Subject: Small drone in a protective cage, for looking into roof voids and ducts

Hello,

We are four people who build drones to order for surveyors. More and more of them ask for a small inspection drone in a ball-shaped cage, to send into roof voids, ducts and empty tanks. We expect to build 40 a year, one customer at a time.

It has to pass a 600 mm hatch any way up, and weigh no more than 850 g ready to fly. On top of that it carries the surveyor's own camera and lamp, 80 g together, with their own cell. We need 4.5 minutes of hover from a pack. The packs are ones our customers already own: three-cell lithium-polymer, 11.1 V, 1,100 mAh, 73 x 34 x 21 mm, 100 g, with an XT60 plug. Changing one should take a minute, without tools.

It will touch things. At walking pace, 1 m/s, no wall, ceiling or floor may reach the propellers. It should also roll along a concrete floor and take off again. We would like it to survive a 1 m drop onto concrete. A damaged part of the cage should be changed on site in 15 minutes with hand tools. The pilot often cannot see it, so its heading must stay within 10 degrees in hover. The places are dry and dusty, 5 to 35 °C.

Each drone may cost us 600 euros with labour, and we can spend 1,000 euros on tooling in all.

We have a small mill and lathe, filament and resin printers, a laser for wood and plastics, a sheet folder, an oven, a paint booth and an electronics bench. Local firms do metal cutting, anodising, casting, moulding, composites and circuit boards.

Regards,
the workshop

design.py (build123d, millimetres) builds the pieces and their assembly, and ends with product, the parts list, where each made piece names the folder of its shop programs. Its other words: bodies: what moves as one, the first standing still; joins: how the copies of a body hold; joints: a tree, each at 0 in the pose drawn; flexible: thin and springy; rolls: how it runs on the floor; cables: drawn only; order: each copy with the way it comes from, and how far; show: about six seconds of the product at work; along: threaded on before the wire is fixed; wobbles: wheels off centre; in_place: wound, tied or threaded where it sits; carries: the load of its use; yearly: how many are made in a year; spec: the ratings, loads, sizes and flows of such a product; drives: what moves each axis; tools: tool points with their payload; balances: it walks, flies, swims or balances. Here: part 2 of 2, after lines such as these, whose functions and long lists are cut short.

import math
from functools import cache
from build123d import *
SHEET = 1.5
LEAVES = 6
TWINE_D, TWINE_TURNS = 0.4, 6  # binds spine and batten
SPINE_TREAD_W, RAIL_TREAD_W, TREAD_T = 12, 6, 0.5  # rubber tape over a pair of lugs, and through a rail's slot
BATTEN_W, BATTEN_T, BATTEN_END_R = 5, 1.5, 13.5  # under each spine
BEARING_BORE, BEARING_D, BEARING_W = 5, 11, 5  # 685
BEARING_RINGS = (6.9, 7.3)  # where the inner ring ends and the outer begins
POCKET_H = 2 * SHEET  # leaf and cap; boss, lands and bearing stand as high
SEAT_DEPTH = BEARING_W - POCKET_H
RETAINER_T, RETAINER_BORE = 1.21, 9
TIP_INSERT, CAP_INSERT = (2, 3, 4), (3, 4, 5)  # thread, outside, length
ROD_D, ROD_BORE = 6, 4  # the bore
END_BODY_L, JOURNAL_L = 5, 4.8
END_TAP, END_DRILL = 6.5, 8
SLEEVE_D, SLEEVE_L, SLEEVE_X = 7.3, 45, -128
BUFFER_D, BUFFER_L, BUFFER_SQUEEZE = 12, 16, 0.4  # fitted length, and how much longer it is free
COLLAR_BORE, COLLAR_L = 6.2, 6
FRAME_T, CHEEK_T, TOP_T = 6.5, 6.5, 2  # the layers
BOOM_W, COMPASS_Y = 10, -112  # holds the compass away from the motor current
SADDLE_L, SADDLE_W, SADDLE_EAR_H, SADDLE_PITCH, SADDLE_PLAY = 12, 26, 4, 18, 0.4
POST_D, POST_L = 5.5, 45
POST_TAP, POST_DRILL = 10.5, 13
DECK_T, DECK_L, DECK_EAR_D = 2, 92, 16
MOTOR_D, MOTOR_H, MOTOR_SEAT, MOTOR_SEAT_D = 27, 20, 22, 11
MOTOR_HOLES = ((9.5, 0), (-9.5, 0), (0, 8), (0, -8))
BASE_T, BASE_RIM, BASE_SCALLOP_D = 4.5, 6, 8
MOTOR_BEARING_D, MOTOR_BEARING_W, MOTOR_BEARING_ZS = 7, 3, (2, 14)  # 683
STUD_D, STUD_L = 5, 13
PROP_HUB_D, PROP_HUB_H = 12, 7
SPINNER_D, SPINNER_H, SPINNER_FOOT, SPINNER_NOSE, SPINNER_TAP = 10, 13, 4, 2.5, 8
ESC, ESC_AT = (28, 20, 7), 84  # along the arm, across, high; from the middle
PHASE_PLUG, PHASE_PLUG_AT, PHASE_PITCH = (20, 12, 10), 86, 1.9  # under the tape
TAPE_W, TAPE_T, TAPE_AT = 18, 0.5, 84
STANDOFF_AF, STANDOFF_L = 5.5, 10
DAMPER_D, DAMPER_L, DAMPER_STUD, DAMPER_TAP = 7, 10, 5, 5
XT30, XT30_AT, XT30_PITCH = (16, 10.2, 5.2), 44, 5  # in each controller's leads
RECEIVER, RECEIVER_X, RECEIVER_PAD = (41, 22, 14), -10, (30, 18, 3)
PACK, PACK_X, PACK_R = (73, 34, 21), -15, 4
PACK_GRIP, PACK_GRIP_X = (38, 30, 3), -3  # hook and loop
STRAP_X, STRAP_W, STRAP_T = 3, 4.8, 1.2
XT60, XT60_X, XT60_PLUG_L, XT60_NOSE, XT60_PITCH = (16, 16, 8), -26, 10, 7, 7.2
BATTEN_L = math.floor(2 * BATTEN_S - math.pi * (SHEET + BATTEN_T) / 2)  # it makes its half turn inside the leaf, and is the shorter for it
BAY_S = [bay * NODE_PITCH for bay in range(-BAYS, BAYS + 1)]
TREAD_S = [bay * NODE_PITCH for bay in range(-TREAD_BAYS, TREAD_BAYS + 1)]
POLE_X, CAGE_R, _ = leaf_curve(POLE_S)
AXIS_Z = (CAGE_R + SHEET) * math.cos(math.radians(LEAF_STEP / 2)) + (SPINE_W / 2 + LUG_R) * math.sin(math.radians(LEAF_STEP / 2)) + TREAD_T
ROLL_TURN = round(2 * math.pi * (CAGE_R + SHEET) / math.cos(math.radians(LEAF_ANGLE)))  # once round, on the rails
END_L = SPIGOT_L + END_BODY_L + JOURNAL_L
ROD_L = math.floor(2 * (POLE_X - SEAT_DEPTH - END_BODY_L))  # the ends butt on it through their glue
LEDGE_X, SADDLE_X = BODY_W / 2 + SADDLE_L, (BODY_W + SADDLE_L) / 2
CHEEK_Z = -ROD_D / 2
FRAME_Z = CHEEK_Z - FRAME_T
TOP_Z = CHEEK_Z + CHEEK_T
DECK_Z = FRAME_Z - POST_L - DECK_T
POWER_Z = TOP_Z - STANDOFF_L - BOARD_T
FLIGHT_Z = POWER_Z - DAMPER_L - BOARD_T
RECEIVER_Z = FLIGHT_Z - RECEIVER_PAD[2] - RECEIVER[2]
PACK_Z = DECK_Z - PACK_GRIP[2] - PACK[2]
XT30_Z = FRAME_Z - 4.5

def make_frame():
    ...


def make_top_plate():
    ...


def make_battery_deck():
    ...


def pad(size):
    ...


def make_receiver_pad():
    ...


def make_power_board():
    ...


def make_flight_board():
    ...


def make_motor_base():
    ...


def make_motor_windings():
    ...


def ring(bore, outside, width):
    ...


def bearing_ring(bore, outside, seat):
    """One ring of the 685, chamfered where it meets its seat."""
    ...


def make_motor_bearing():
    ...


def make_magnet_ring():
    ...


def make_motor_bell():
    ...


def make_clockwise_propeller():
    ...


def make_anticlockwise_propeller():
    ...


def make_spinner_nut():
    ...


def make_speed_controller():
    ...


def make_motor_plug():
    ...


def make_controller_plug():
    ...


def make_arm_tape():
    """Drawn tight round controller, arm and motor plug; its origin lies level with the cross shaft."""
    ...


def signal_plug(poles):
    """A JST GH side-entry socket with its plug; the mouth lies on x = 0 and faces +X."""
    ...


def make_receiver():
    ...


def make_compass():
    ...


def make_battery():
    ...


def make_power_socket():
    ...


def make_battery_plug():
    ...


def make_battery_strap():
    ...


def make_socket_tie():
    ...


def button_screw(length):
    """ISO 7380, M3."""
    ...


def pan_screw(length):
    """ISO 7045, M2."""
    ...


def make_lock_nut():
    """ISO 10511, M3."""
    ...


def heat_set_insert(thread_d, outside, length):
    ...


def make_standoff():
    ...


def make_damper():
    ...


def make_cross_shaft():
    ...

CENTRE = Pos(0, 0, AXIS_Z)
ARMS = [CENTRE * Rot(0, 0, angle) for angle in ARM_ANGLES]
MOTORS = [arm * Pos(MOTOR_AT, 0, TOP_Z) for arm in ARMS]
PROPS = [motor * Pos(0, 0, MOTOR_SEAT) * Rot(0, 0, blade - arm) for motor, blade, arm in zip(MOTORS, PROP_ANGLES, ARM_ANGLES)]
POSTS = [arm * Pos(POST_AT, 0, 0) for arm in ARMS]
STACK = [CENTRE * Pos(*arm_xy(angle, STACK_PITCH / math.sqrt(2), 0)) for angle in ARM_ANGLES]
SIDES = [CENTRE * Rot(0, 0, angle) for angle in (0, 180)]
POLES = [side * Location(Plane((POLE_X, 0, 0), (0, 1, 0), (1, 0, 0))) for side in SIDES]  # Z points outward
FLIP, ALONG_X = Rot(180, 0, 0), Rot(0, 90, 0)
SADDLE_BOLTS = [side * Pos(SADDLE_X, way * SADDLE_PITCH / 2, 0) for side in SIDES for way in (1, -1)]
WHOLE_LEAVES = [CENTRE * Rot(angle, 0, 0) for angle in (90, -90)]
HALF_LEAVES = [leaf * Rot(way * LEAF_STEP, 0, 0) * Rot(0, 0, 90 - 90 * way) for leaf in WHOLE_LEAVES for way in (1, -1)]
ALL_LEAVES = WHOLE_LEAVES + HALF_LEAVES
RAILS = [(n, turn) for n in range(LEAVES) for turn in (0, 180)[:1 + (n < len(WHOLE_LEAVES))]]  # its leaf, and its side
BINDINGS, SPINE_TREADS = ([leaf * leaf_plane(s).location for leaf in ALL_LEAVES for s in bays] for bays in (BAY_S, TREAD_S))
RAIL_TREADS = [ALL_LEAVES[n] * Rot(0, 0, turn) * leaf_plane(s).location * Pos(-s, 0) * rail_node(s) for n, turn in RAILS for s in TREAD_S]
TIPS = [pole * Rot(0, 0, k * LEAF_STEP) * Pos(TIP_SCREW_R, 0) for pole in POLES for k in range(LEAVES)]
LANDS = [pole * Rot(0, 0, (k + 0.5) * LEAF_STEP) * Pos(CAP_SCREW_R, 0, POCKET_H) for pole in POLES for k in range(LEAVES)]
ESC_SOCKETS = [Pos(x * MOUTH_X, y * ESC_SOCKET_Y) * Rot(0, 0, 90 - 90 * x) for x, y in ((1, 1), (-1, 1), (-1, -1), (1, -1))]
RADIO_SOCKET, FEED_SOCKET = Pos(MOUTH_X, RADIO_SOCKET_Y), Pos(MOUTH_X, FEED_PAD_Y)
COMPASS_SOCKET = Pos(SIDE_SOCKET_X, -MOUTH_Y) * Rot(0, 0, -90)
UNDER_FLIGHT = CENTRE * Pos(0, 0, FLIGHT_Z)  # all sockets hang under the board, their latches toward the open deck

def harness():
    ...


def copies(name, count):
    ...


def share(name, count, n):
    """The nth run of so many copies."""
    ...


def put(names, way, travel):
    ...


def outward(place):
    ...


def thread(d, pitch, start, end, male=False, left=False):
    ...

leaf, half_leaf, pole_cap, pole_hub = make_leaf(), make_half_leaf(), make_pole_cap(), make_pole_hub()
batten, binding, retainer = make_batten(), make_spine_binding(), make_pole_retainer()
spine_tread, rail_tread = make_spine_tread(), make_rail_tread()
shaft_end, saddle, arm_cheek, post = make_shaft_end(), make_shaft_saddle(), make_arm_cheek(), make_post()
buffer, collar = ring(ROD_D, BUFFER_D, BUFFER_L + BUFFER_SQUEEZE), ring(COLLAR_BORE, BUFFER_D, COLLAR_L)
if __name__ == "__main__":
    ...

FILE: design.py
    inner_ring, outer_ring = bearing_ring(BEARING_BORE, BEARING_RINGS[0], BEARING_BORE), bearing_ring(BEARING_RINGS[1], BEARING_D, BEARING_D)
    motor_base, windings, motor_bearing = make_motor_base(), make_motor_windings(), make_motor_bearing()
    magnet_ring, motor_bell, spinner_nut = make_magnet_ring(), make_motor_bell(), make_spinner_nut()
    anticlockwise, clockwise = make_anticlockwise_propeller(), make_clockwise_propeller()
    controller, controller_plug, motor_plug, arm_tape = make_speed_controller(), make_controller_plug(), make_motor_plug(), make_arm_tape()
    standoff, damper, washer = make_standoff(), make_damper(), ring(3.2, 7, 0.5)
    tip_insert, cap_insert = heat_set_insert(*TIP_INSERT), heat_set_insert(*CAP_INSERT)
    m3x5, m3x6, m3x8, m3x10, m3x16, m3x20 = (button_screw(length) for length in (5, 6, 8, 10, 16, 20))
    m2x8, m3_nut = pan_screw(8), make_lock_nut()
    two_pole, three_pole, four_pole, five_pole = (signal_plug(poles) for poles in (2, 3, 4, 5))
    assembly = Compound(children=[
        CENTRE * Pos(0, 0, FRAME_Z) * make_frame(),  # Frame-1
        *[side * Pos(0, 0, CHEEK_Z) * arm_cheek for side in SIDES],  # Arm cheek
        CENTRE * Pos(0, 0, TOP_Z) * make_top_plate(),  # Top plate-1
        *[place * Pos(0, 0, FRAME_Z - POST_L) * post for place in POSTS],  # Post
        *[place * Pos(0, 0, TOP_Z + TOP_T) * m3x20 for place in POSTS],  # Post screw
        CENTRE * Pos(0, 0, DECK_Z) * make_battery_deck(),  # Battery deck-1
        *[place * Pos(0, 0, DECK_Z) * FLIP * m3x8 for place in POSTS],  # Deck screw
        CENTRE * ALONG_X * make_cross_shaft(),  # Cross shaft-1
        CENTRE * Pos(SLEEVE_X - SLEEVE_L / 2, 0, 0) * ALONG_X * ring(ROD_D + 0.1, SLEEVE_D, SLEEVE_L),  # Shaft sleeve-1
        *[pole * Pos(0, 0, JOURNAL_L - SEAT_DEPTH - END_L) * shaft_end for pole in POLES],  # Shaft end
        *[side * Pos(LEDGE_X, 0, 0) * ALONG_X * buffer for side in SIDES],  # Shaft buffer
        *[side * Pos(LEDGE_X + BUFFER_L, 0, 0) * ALONG_X * collar for side in SIDES],  # Shaft collar
        *[side * Pos(SADDLE_X, 0, 0) * saddle for side in SIDES],  # Shaft saddle
        *[place * Pos(0, 0, CHEEK_Z + SADDLE_EAR_H) * m3x16 for place in SADDLE_BOLTS],  # Saddle screw
        *[place * Pos(0, 0, FRAME_Z) * FLIP * m3_nut for place in SADDLE_BOLTS],  # Saddle nut
        *[pole * Pos(0, 0, -SEAT_DEPTH) * inner_ring for pole in POLES],  # Bearing inner ring
        *[pole * Pos(0, 0, -SEAT_DEPTH) * outer_ring for pole in POLES],  # Bearing outer ring
        *[pole * Pos(0, 0, POCKET_H) * washer for pole in POLES],  # Pole washer
        *[pole * Pos(0, 0, POCKET_H + 0.5) * m3x6 for pole in POLES],  # Pole screw
        *[pole * FLIP * pole_hub for pole in POLES],  # Pole hub
        *[place * tip_insert for place in TIPS],  # Hub insert
        *[place * cap_insert for place in LANDS],  # Land insert
        *[place * leaf for place in WHOLE_LEAVES],  # Leaf
        *[place * half_leaf for place in HALF_LEAVES],  # Half leaf
        *[place * batten for place in ALL_LEAVES],  # Batten
        *[place * binding for place in BINDINGS],  # Spine binding
        *[place * spine_tread for place in SPINE_TREADS],  # Spine tread
        *[place * rail_tread for place in RAIL_TREADS],  # Rail tread
        *[pole * Pos(0, 0, SHEET) * pole_cap for pole in POLES],  # Pole cap
        *[pole * Pos(0, 0, POCKET_H) * retainer for pole in POLES],  # Pole retainer
        *[place * Pos(0, 0, RETAINER_T) * m3x6 for place in LANDS],  # Retainer screw
        *[place * Pos(0, 0, POCKET_H + RETAINER_T) * m2x8 for place in TIPS],  # Tip screw
        *[motor * motor_base for motor in MOTORS],  # Motor base
        *[motor * windings for motor in MOTORS],  # Motor windings
        *[motor * Pos(0, 0, z) * motor_bearing for motor in MOTORS for z in MOTOR_BEARING_ZS],  # Motor bearing
        *[motor * magnet_ring for motor in MOTORS],  # Magnet ring
        *[motor * motor_bell for motor in MOTORS[0::2]],  # Right-hand bell
        *[motor * motor_bell for motor in MOTORS[1::2]],  # Left-hand bell
        *[motor * Pos(x, y, -CHEEK_T) * FLIP * m3x10 for motor in MOTORS for x, y in MOTOR_HOLES],  # Motor screw
        *[place * anticlockwise for place in PROPS[0::2]],  # Anticlockwise propeller
        *[place * clockwise for place in PROPS[1::2]],  # Clockwise propeller
        *[place * Pos(0, 0, PROP_HUB_H) * spinner_nut for place in PROPS[0::2]],  # Right-hand spinner nut
        *[place * Pos(0, 0, PROP_HUB_H) * spinner_nut for place in PROPS[1::2]],  # Left-hand spinner nut
        *[arm * Pos(ESC_AT, 0, FRAME_Z - ESC[2]) * controller for arm in ARMS],  # Speed controller
        *[arm * Pos(XT30_AT, 0, XT30_Z) * controller_plug for arm in ARMS],  # Controller plug
        *[arm * Pos(PHASE_PLUG_AT, 0, TOP_Z) * motor_plug for arm in ARMS],  # Motor plug
        *[arm * Pos(TAPE_AT, 0, 0) * arm_tape for arm in ARMS[1:3]],  # Red tape
        *[arm * Pos(TAPE_AT, 0, 0) * arm_tape for arm in ARMS[0::3]],  # Black tape
        *[place * Pos(0, 0, TOP_Z - STANDOFF_L) * standoff for place in STACK],  # Standoff
        *[place * Pos(0, 0, TOP_Z + TOP_T) * m3x6 for place in STACK],  # Standoff screw
        CENTRE * Pos(0, 0, POWER_Z) * make_power_board(),  # Power board-1
        *[place * Pos(0, 0, POWER_Z - DAMPER_L) * damper for place in STACK],  # Damper
        CENTRE * Pos(0, 0, FLIGHT_Z) * make_flight_board(),  # Flight board-1
        *[place * Pos(0, 0, FLIGHT_Z) * FLIP * m3x5 for place in STACK],  # Board screw
        *[UNDER_FLIGHT * place * FLIP * two_pole for place in ESC_SOCKETS],  # Two-pole connector
        UNDER_FLIGHT * RADIO_SOCKET * FLIP * three_pole,  # Three-pole connector-1
        UNDER_FLIGHT * COMPASS_SOCKET * FLIP * four_pole,  # Four-pole connector-1
        UNDER_FLIGHT * FEED_SOCKET * FLIP * five_pole,  # Five-pole connector-1
        CENTRE * Pos(RECEIVER_X, 0, FLIGHT_Z - RECEIVER_PAD[2]) * make_receiver_pad(),  # Receiver pad-1
        CENTRE * Pos(RECEIVER_X, 0, RECEIVER_Z) * make_receiver(),  # Receiver-1
        CENTRE * Pos(0, COMPASS_Y, TOP_Z + TOP_T) * Rot(0, 0, 180) * make_compass(),  # Compass-1
        CENTRE * Pos(XT60_X, 0, DECK_Z + DECK_T) * make_power_socket(),  # Power socket-1
        CENTRE * Pos(XT60_X - XT60[0] / 2, 0, DECK_Z + DECK_T) * make_battery_plug(),  # Battery plug-1
        CENTRE * Pos(XT60_X, 0, DECK_Z) * make_socket_tie(),  # Socket tie-1
        CENTRE * Pos(PACK_GRIP_X, 0, DECK_Z - PACK_GRIP[2]) * pad(PACK_GRIP),  # Battery pad-1
        CENTRE * Pos(PACK_X, 0, PACK_Z) * make_battery(),  # Battery-1
        CENTRE * Pos(STRAP_X, 0, PACK_Z) * make_battery_strap(),  # Battery strap-1
    ])

UP, DOWN = (0, 0, 1), (0, 0, -1)
ROTORS = range(1, len(ARMS) + 1)
HANDS = ("Right-hand", "Left-hand")  # of a rotor's stud, so that the propeller's drag tightens its nut
PROPELLERS = [f"{way} propeller-{n}" for n in (1, 2) for way in ("Anticlockwise", "Clockwise")]
BELLS, SPINNERS = ([f"{hand} {piece}-{n}" for n in (1, 2) for hand in HANDS] for piece in ("bell", "spinner nut"))
TAPES = ["Black tape-1", "Red tape-1", "Red tape-2", "Black tape-2"]
CONNECTORS = copies("Two-pole connector", 4) + [f"{poles}-pole connector-1" for poles in ("Three", "Four", "Five")]
LEAF_NAMES = copies("Leaf", len(WHOLE_LEAVES)) + copies("Half leaf", len(HALF_LEAVES))
LEAF_BINDINGS = [share("Spine binding", len(BAY_S), n) for n in range(LEAVES)]
LEAF_TREADS = [share("Spine tread", len(TREAD_S), n) + [name for k, rail in enumerate(RAILS) if rail[0] == n for name in share("Rail tread", len(TREAD_S), k)] for n in range(LEAVES)]
MOTOR = "brushless outrunner motor 2204, 2300 KV, 11.1 V 12 A, 27 x 20, shaft 5, in pairs with right and left studs"
XT60_PAIR = "XT60 battery connector, plug and socket, 60 A"

product = {
    "name": "Caged quadcopter",
    "yearly": 40,
    "pieces": {
        "Leaf": {"folder": "leaf", "material": "PP", "finish": "black plastic"},
        "Half leaf": {"folder": "half_leaf", "material": "PP", "finish": "black plastic"},
        "Pole cap": {"folder": "pole_cap", "material": "PP", "finish": "black plastic", "flexible": True},
        "Pole retainer": {"folder": "pole_retainer", "material": "aluminium 7075-T6", "finish": "black anodised aluminium"},
        "Pole hub": {"folder": "pole_hub", "material": "PETG", "finish": "#1f2f7a plastic"},
        "Shaft end": {"folder": "shaft_end", "material": "aluminium 7075-T6", "finish": "aluminium", "threads": [thread(3, 0.5, (0, 0, END_L), (0, 0, END_L - END_TAP))]},
        "Shaft saddle": {"folder": "shaft_saddle", "material": "PETG", "finish": "black plastic"},
        "Frame": {"folder": "frame", "material": "plywood", "finish": "#4a3528 paint"},
        "Arm cheek": {"folder": "arm_cheek", "material": "plywood", "finish": "#4a3528 paint"},
        "Top plate": {"folder": "top_plate", "material": "plywood", "finish": "#4a3528 paint"},
        "Post": {"folder": "post", "material": "aluminium 6061-T6", "finish": "dark grey anodised aluminium", "threads": [thread(3, 0.5, (0, 0, 0), (0, 0, POST_TAP)), thread(3, 0.5, (0, 0, POST_L), (0, 0, POST_L - POST_TAP))]},
        "Battery deck": {"folder": "battery_deck", "material": "PC", "finish": "clear"},
        "Receiver pad": {"folder": "receiver_pad", "material": "foam", "finish": "black rubber"},
        "Power board": {"folder": "power_board", "material": "FR4", "finish": "black plastic"},
        "Flight board": {"folder": "flight_board", "material": "FR4", "finish": "black plastic"},
        "Batten": {"bought": f"pultruded carbon fibre strip {BATTEN_W} x {BATTEN_T} x {BATTEN_L}, 130 GPa, 1400 MPa in bending", "material": "carbon fibre", "finish": "black plastic", "grams": 8, "flexible": True},
        "Spine binding": {"bought": f"braided aramid twine {TWINE_D} mm, 200 N, black", "material": "aramid", "finish": "black rubber", "grams": 0.02, "flexible": True},
        "Spine tread": {"bought": f"self-fusing rubber tape {SPINE_TREAD_W} mm, black", "material": "rubber", "finish": "black rubber", "grams": 0.17, "flexible": True},
        "Rail tread": {"bought": f"self-fusing rubber tape {RAIL_TREAD_W} mm, black", "material": "rubber", "finish": "black rubber", "grams": 0.07, "flexible": True},
        "Cross shaft": {"bought": f"pultruded carbon fibre tube {ROD_D} x {ROD_BORE} x {ROD_L}", "material": "carbon fibre", "finish": "black plastic", "grams": 10.7},
        "Shaft buffer": {"bought": f"rubber tube {ROD_D} x {BUFFER_D}, 60 Shore A, {BUFFER_L + BUFFER_SQUEEZE} long", "material": "rubber", "finish": "black rubber", "grams": 1.6},
        "Shaft collar": {"bought": f"aluminium round spacer M6 x {COLLAR_L}, plain, outside {BUFFER_D}, anodised", "material": "aluminium", "finish": "black anodised aluminium", "grams": 1.35},
        "Shaft sleeve": {"bought": "adhesive-lined heat-shrink sleeve 9/3 x 45", "material": "polyolefin", "finish": "#8c1f24 plastic", "grams": 0.5},
        "Bearing inner ring": {"bought": "BEARING 685"},
        "Bearing outer ring": {"bought": "BEARING 685"},
        "Motor base": {"bought": MOTOR, "material": "aluminium 7075", "finish": "#4f9a4a paint", "grams": 4, "threads": [thread(3, 0.5, (x, y, 0), (x, y, BASE_T)) for x, y in MOTOR_HOLES]},
        "Motor windings": {"bought": MOTOR, "material": "copper on silicon steel", "finish": "copper", "grams": 9},
        "Motor bearing": {"bought": MOTOR, "material": "bearing steel", "finish": "steel", "grams": 0.4},
        "Magnet ring": {"bought": MOTOR, "material": "steel and neodymium", "finish": "blackened steel", "grams": 6.5},
        **{f"{hand} bell": {"bought": MOTOR, "material": "aluminium and steel", "finish": "#4f9a4a paint", "grams": 4.5,
                            "threads": [thread(STUD_D, 0.8, (0, 0, MOTOR_SEAT), (0, 0, MOTOR_SEAT + STUD_L), male=True, left=hand == HANDS[1])]} for hand in HANDS},
        "Anticlockwise propeller": {"bought": "two-blade propeller 5.5 x 4 inch, anticlockwise, bore 5", "material": "PA6-GF30", "finish": "black plastic", "grams": 2.5},
        "Clockwise propeller": {"bought": "two-blade propeller 5.5 x 4 inch, clockwise, bore 5", "material": "PA6-GF30", "finish": "black plastic", "grams": 2.5},
        **{f"{hand} spinner nut": {"bought": f"propeller spinner nut M5, {hand.lower()} thread, aluminium", "material": "aluminium", "finish": "#55565e paint", "grams": 1.6,
                                   "threads": [thread(STUD_D, 0.8, (0, 0, 0), (0, 0, SPINNER_TAP), left=hand == HANDS[1])]} for hand in HANDS},
        "Speed controller": {"bought": "brushless speed controller 12 A, 15 A burst, 7.4 to 14.8 V, with low-voltage cut-off, sleeved", "material": "circuit board in heat-shrink", "finish": "black plastic", "grams": 8},
        "Controller plug": {"bought": "XT30 keyed two-pole connector, mated pair, 15 A", "material": "PA6", "finish": "black plastic", "grams": 1.7},
        "Motor plug": {"bought": "MT30 keyed three-pole motor connector, mated pair, 15 A", "material": "PA6", "finish": "black plastic", "grams": 2.5},
        "Red tape": {"bought": "PVC insulating tape 18 mm, red", "material": "PVC", "finish": "#b0282e plastic", "grams": 0.8, "flexible": True},
        "Black tape": {"bought": "PVC insulating tape 18 mm, black", "material": "PVC", "finish": "black plastic", "grams": 0.8, "flexible": True},
        "Receiver": {"bought": "radio control receiver 2.4 GHz, six channels, PPM, 5 V 0.2 W", "material": "ABS case", "finish": "black plastic", "grams": 8},
        "Compass": {"bought": "three-axis compass module QMC5883L, I2C, 3.3 V", "material": "FR4", "finish": "dark grey plastic", "grams": 1},
        "Battery": {"bought": "LiPo battery, three cells, 11.1 V 1100 mAh 45C, 73 x 34 x 21", "material": "pouch cells in heat-shrink", "finish": "#2c4478 plastic", "grams": 100},
        "Power socket": {"bought": XT60_PAIR, "material": "PA6", "finish": "black plastic", "grams": 3.3},
        "Battery plug": {"bought": XT60_PAIR, "material": "PA6", "finish": "black plastic", "grams": 3.3},
        "Two-pole connector": {"bought": "JST GH side-entry socket with plug, 2 poles, 1 A", "material": "PA9T", "finish": "white plastic", "grams": 0.15},
        "Three-pole connector": {"bought": "JST GH side-entry socket with plug, 3 poles, 1 A", "material": "PA9T", "finish": "white plastic", "grams": 0.2},
        "Four-pole connector": {"bought": "JST GH side-entry socket with plug, 4 poles, 1 A", "material": "PA9T", "finish": "white plastic", "grams": 0.25},
        "Five-pole connector": {"bought": "JST GH side-entry socket with plug, 5 poles, 1 A", "material": "PA9T", "finish": "white plastic", "grams": 0.3},
        "Battery pad": {"bought": "self-adhesive hook-and-loop tape 38 x 30, mated pair", "material": "pa66", "finish": "black rubber", "grams": 1},
        "Battery strap": {"bought": "releasable cable tie 4.8 x 200, nylon, 220 N", "material": "pa66", "finish": "black plastic", "grams": 1, "flexible": True},
        "Socket tie": {"bought": "cable tie 2.5 x 100, nylon, 80 N", "material": "pa66", "finish": "black plastic", "grams": 0.3, "flexible": True},
        "Standoff": {"bought": "hexagon standoff M3 x 10, female-female, 5.5 across flats, aluminium", "material": "aluminium", "finish": "aluminium", "grams": 0.5, "threads": [thread(3, 0.5, (0, 0, 0), (0, 0, STANDOFF_L))]},
        "Damper": {"bought": "anti-vibration mount 7 x 10 M3, stud and tapped hole", "material": "rubber bonded to steel", "finish": "black rubber", "grams": 1,
                   "threads": [thread(3, 0.5, (0, 0, DAMPER_L), (0, 0, DAMPER_L + DAMPER_STUD), male=True), thread(3, 0.5, (0, 0, 0), (0, 0, DAMPER_TAP))]},
        # Screws that go into metal without a lock nut carry a nylon locking patch; they are listed plain
        "Hub insert": {"bought": "INSERT M2x4"},
        "Tip screw": {"bought": "ISO7045 M2x8", "finish": "blackened steel"},
        "Land insert": {"bought": "INSERT M3x5"},
        "Retainer screw": {"bought": "ISO7380 M3x6", "finish": "blackened steel"},
        "Pole screw": {"bought": "ISO7380 M3x6", "finish": "blackened steel"},
        "Pole washer": {"bought": "ISO7089 M3"},
        "Post screw": {"bought": "ISO7380 M3x20"},
        "Deck screw": {"bought": "ISO7380 M3x8"},
        "Saddle screw": {"bought": "ISO7380 M3x16"},
        "Saddle nut": {"bought": "ISO10511 M3"},
        "Motor screw": {"bought": "ISO7380 M3x10"},
        "Standoff screw": {"bought": "ISO7380 M3x6"},
        "Board screw": {"bought": "ISO7380 M3x5"},
    },
    "bodies": {
        "airframe": ["Frame-1"],
        "cage": LEAF_NAMES + copies("Batten", LEAVES) + sum(LEAF_BINDINGS + LEAF_TREADS, [])
        + [name for piece in ("Pole hub", "Pole cap", "Pole retainer", "Bearing outer ring") for name in copies(piece, 2)]
        + [name for piece in ("Hub insert", "Tip screw", "Land insert", "Retainer screw") for name in copies(piece, 2 * LEAVES)],
        **{f"rotor {n}": [BELLS[n - 1], f"Magnet ring-{n}", PROPELLERS[n - 1], SPINNERS[n - 1]] for n in ROTORS},
    },
    "joins": [
        *[[cheek, "Frame-1", "glue"] for cheek in copies("Arm cheek", 2)],
        *[[end, "Cross shaft-1", "glue"] for end in copies("Shaft end", 2) + copies("Shaft collar", 2) + ["Shaft sleeve-1"]],
        *[[name, held, "tie"] for n, names in enumerate(LEAF_BINDINGS) for name in names for held in (LEAF_NAMES[n], f"Batten-{n + 1}")],
        *[[name, held, "linked"] for held, names in zip(LEAF_NAMES, LEAF_TREADS) for name in names],  # wound on through a slot or window, each fuses to a closed ring
        *[[f"Bearing outer ring-{n}", f"Pole hub-{n}", "press"] for n in (1, 2)],
        *[[name, f"Pole hub-{k // LEAVES + 1}", "press"] for piece in ("Hub insert", "Land insert") for k, name in enumerate(copies(piece, 2 * LEAVES))],  # knurled and melted in
        *[[TAPES[n - 1], held, "glue"] for n in ROTORS for held in (f"Speed controller-{n}", f"Motor plug-{n}", "Frame-1")],
        *[[name, "Flight board-1", "solder"] for name in CONNECTORS],  # only the socket is soldered, and its plug latches in
        ["Receiver pad-1", "Flight board-1", "glue"], ["Receiver-1", "Receiver pad-1", "glue"],
        ["Compass-1", "Top plate-1", "glue"], ["Battery pad-1", "Battery deck-1", "glue"],
        ["Socket tie-1", "Power socket-1", "tie"], ["Socket tie-1", "Battery deck-1", "tie"],
        ["Battery strap-1", "Battery-1", "tie"], ["Battery strap-1", "Battery deck-1", "tie"],
    ],
    "joints": [
        {"name": "cage", "type": "hinge", "on": "airframe", "moves": "cage", "at": [0, 0, AXIS_Z], "axis": [1, 0, 0]},
        *[{"name": f"rotor {n}", "type": "hinge", "on": "airframe", "moves": f"rotor {n}", "at": list(motor.position), "axis": list(UP)} for n, motor in zip(ROTORS, MOTORS)],
    ],
    # 2300 rpm/V gives 4.15 mN m an ampere: 8 A steady, 12 A peak; the propeller takes 0.018 N m in hover, and 0.042 N m for 4.3 N of thrust
    "drives": [{"joint": f"rotor {n}", "by": [f"Motor windings-{n}", f"Magnet ring-{n}"], "rated": 0.033, "peak": 0.05, "speed": 120000} for n in ROTORS],
    "tools": [{"on": "Battery deck-1", "at": [DECK_L / 2, 0, AXIS_Z + DECK_Z], "payload_kg": 0.08}],
    "carries": [{"on": ["Battery deck-1"], "newtons": 0.8}],
    "balances": True,
    "rolls": {"along": [0, 1, 0], "wheels": [["cage", *LEAF_NAMES, *sum(LEAF_TREADS, [])]], "wobbles": True},
    # Rails
    #   11.1 V, 48 A peak: battery (49 A), XT60, 16 AWG, power board, and a 20 A fuse, a 20 AWG pair and an XT30 to each of the four 12 A speed controllers
    #   5 V, 0.5 A: 1 A fuse and step-down converter on the power board, alive down to 6 V, three-core feed to the flight board, its buzzer and the receiver; USB feeds these on the bench
    #   3.3 V, 0.1 A: regulator on the flight board for controller, gyroscope, barometer and compass
    # Motors 1 to 4: each has its own sensorless speed controller, three 22 AWG phases through an MT30 plug, and a throttle pair from the flight board
    # Sensors: gyroscope and barometer on the flight board, compass by a four-core ribbon, pack voltage by the feed's middle core
    # Low pack: the buzzer warns from 10.5 V and the controller lands from 9.9 V, both averaged over 5 s
    # Stop: the radio's disarm switch or loss of signal shuts the throttles; the XT60 cuts everything, and is pulled after each flight
    # No brakes, encoders or fans: each motor is cooled by its propeller. No wire reaches the cage
    "cables": harness(),
    "order": [
        {"put": ["Frame-1"]},
        put(copies("Arm cheek", 2), UP, 20),
        *[put([f"{piece}-{n}" for piece in ("Motor base", "Motor windings", "Magnet ring")] + [BELLS[n - 1]] + [f"Motor bearing-{2 * n - k}" for k in (1, 0)], UP, 40) for n in ROTORS],
        put(copies("Motor screw", 16), DOWN, 25),
        {"group": "shaft", "steps": [
            {"put": ["Cross shaft-1"]},
            *[put(f"Shaft {piece}-{n}", outward(pole), 190) for piece in ("buffer", "collar") for n, pole in enumerate(POLES, 1)],
            put("Shaft sleeve-1", (-1, 0, 0), 130),
            *[put(f"Shaft end-{n}", outward(pole), 25) for n, pole in enumerate(POLES, 1)]]},
        put("@shaft", UP, 50),
        put(copies("Shaft saddle", 2), UP, 40),
        put(copies("Saddle screw", 4), UP, 60),
        put(copies("Saddle nut", 4), DOWN, 15),
        {"group": "top", "steps": [
            {"put": ["Top plate-1"]},
            put(copies("Standoff screw", 4), UP, 15),
            put(copies("Standoff", 4), DOWN, 15)]},
        put("@top", UP, 60),
        put(copies("Post screw", 4), UP, 70),
        put(copies("Post", 4), DOWN, 20),
        put(["Power board-1", "Power socket-1", *copies("Controller plug", 4)], DOWN, 60),  # all its leads are soldered in on the bench; from here on they are only plugged
        put(copies("Damper", 4), DOWN, 60),
        {"group": "flight board", "steps": [{"put": ["Flight board-1"]}, put(CONNECTORS, DOWN, 10), put("Receiver pad-1", DOWN, 10), put("Receiver-1", DOWN, 10)]},
        {"put": ["@flight board"], "path": [[0, 0, -3], [0, -100, 0]]},
        put(copies("Board screw", 4), DOWN, 50),
        put("Compass-1", UP, 40),
        put(copies("Speed controller", 4), DOWN, 50),
        put(copies("Motor plug", 4), UP, 40),
        {"put": TAPES, "in_place": "wound"},
        {"group": "deck", "steps": [{"put": ["Battery deck-1"]}, put("Battery pad-1", DOWN, 25)]},
        put("@deck", DOWN, 30),
        put(copies("Deck screw", 4), DOWN, 20),
        {"put": ["Socket tie-1"], "in_place": "tied"},
        put(PROPELLERS, UP, 25),
        put(SPINNERS, UP, 20),
        *[step for n, pole in enumerate(POLES) for step in (
            {"group": f"hub {n + 1}", "steps": [
                {"put": [f"Pole hub-{n + 1}"]},
                put(share("Hub insert", LEAVES, n) + share("Land insert", LEAVES, n), outward(pole), 10),
                put([f"Bearing inner ring-{n + 1}", f"Bearing outer ring-{n + 1}"], outward(pole), 10),
                put(f"Pole cap-{n + 1}", outward(pole), 25),
                put(f"Pole retainer-{n + 1}", outward(pole), 10),
                put(share("Retainer screw", LEAVES, n), outward(pole), 15)]},  # a turn loose until the leaves are in
            put(f"@hub {n + 1}", outward(pole), 40),
            put(f"Pole washer-{n + 1}", outward(pole), 10),
            put(f"Pole screw-{n + 1}", outward(pole), 15))],
        *[step for n, place in enumerate(ALL_LEAVES) for step in (  # each leaf is bound to its batten on the form, and its two tips are pushed home in their pockets
            {"group": f"leaf {n + 1}", "steps": [
                {"put": [LEAF_NAMES[n]]},
                put(f"Batten-{n + 1}", outward(place * FLIP), round(CAGE_R)),
                {"put": LEAF_BINDINGS[n], "in_place": "tied"},
                {"put": LEAF_TREADS[n], "in_place": "wound"}]},
            put(f"@leaf {n + 1}", outward(place), 2 * round(CAGE_R)))],
        *[put(share("Tip screw", LEAVES, n), outward(pole), 15) for n, pole in enumerate(POLES)],
        put("Battery-1", DOWN, 150),
        {"put": ["Battery strap-1"], "in_place": "tied"},
        put("Battery plug-1", (-1, 0, 0), 15),
    ],
    "show": [
        {"move": {f"rotor {n}": 720 * (-1) ** (n + 1) for n in ROTORS}, "seconds": 1.5},
        {"move": {"roll": ROLL_TURN, **{f"rotor {n}": 3600 * (-1) ** (n + 1) for n in ROTORS}}, "seconds": 4.5, "steady": True},
    ],
    "spec": {
        "grams": 655,
        "size": [470, None, 385],
        "volts": 11.1,
        "watts": 130,  # in hover
        "run_hours": 0.075,
    },
}
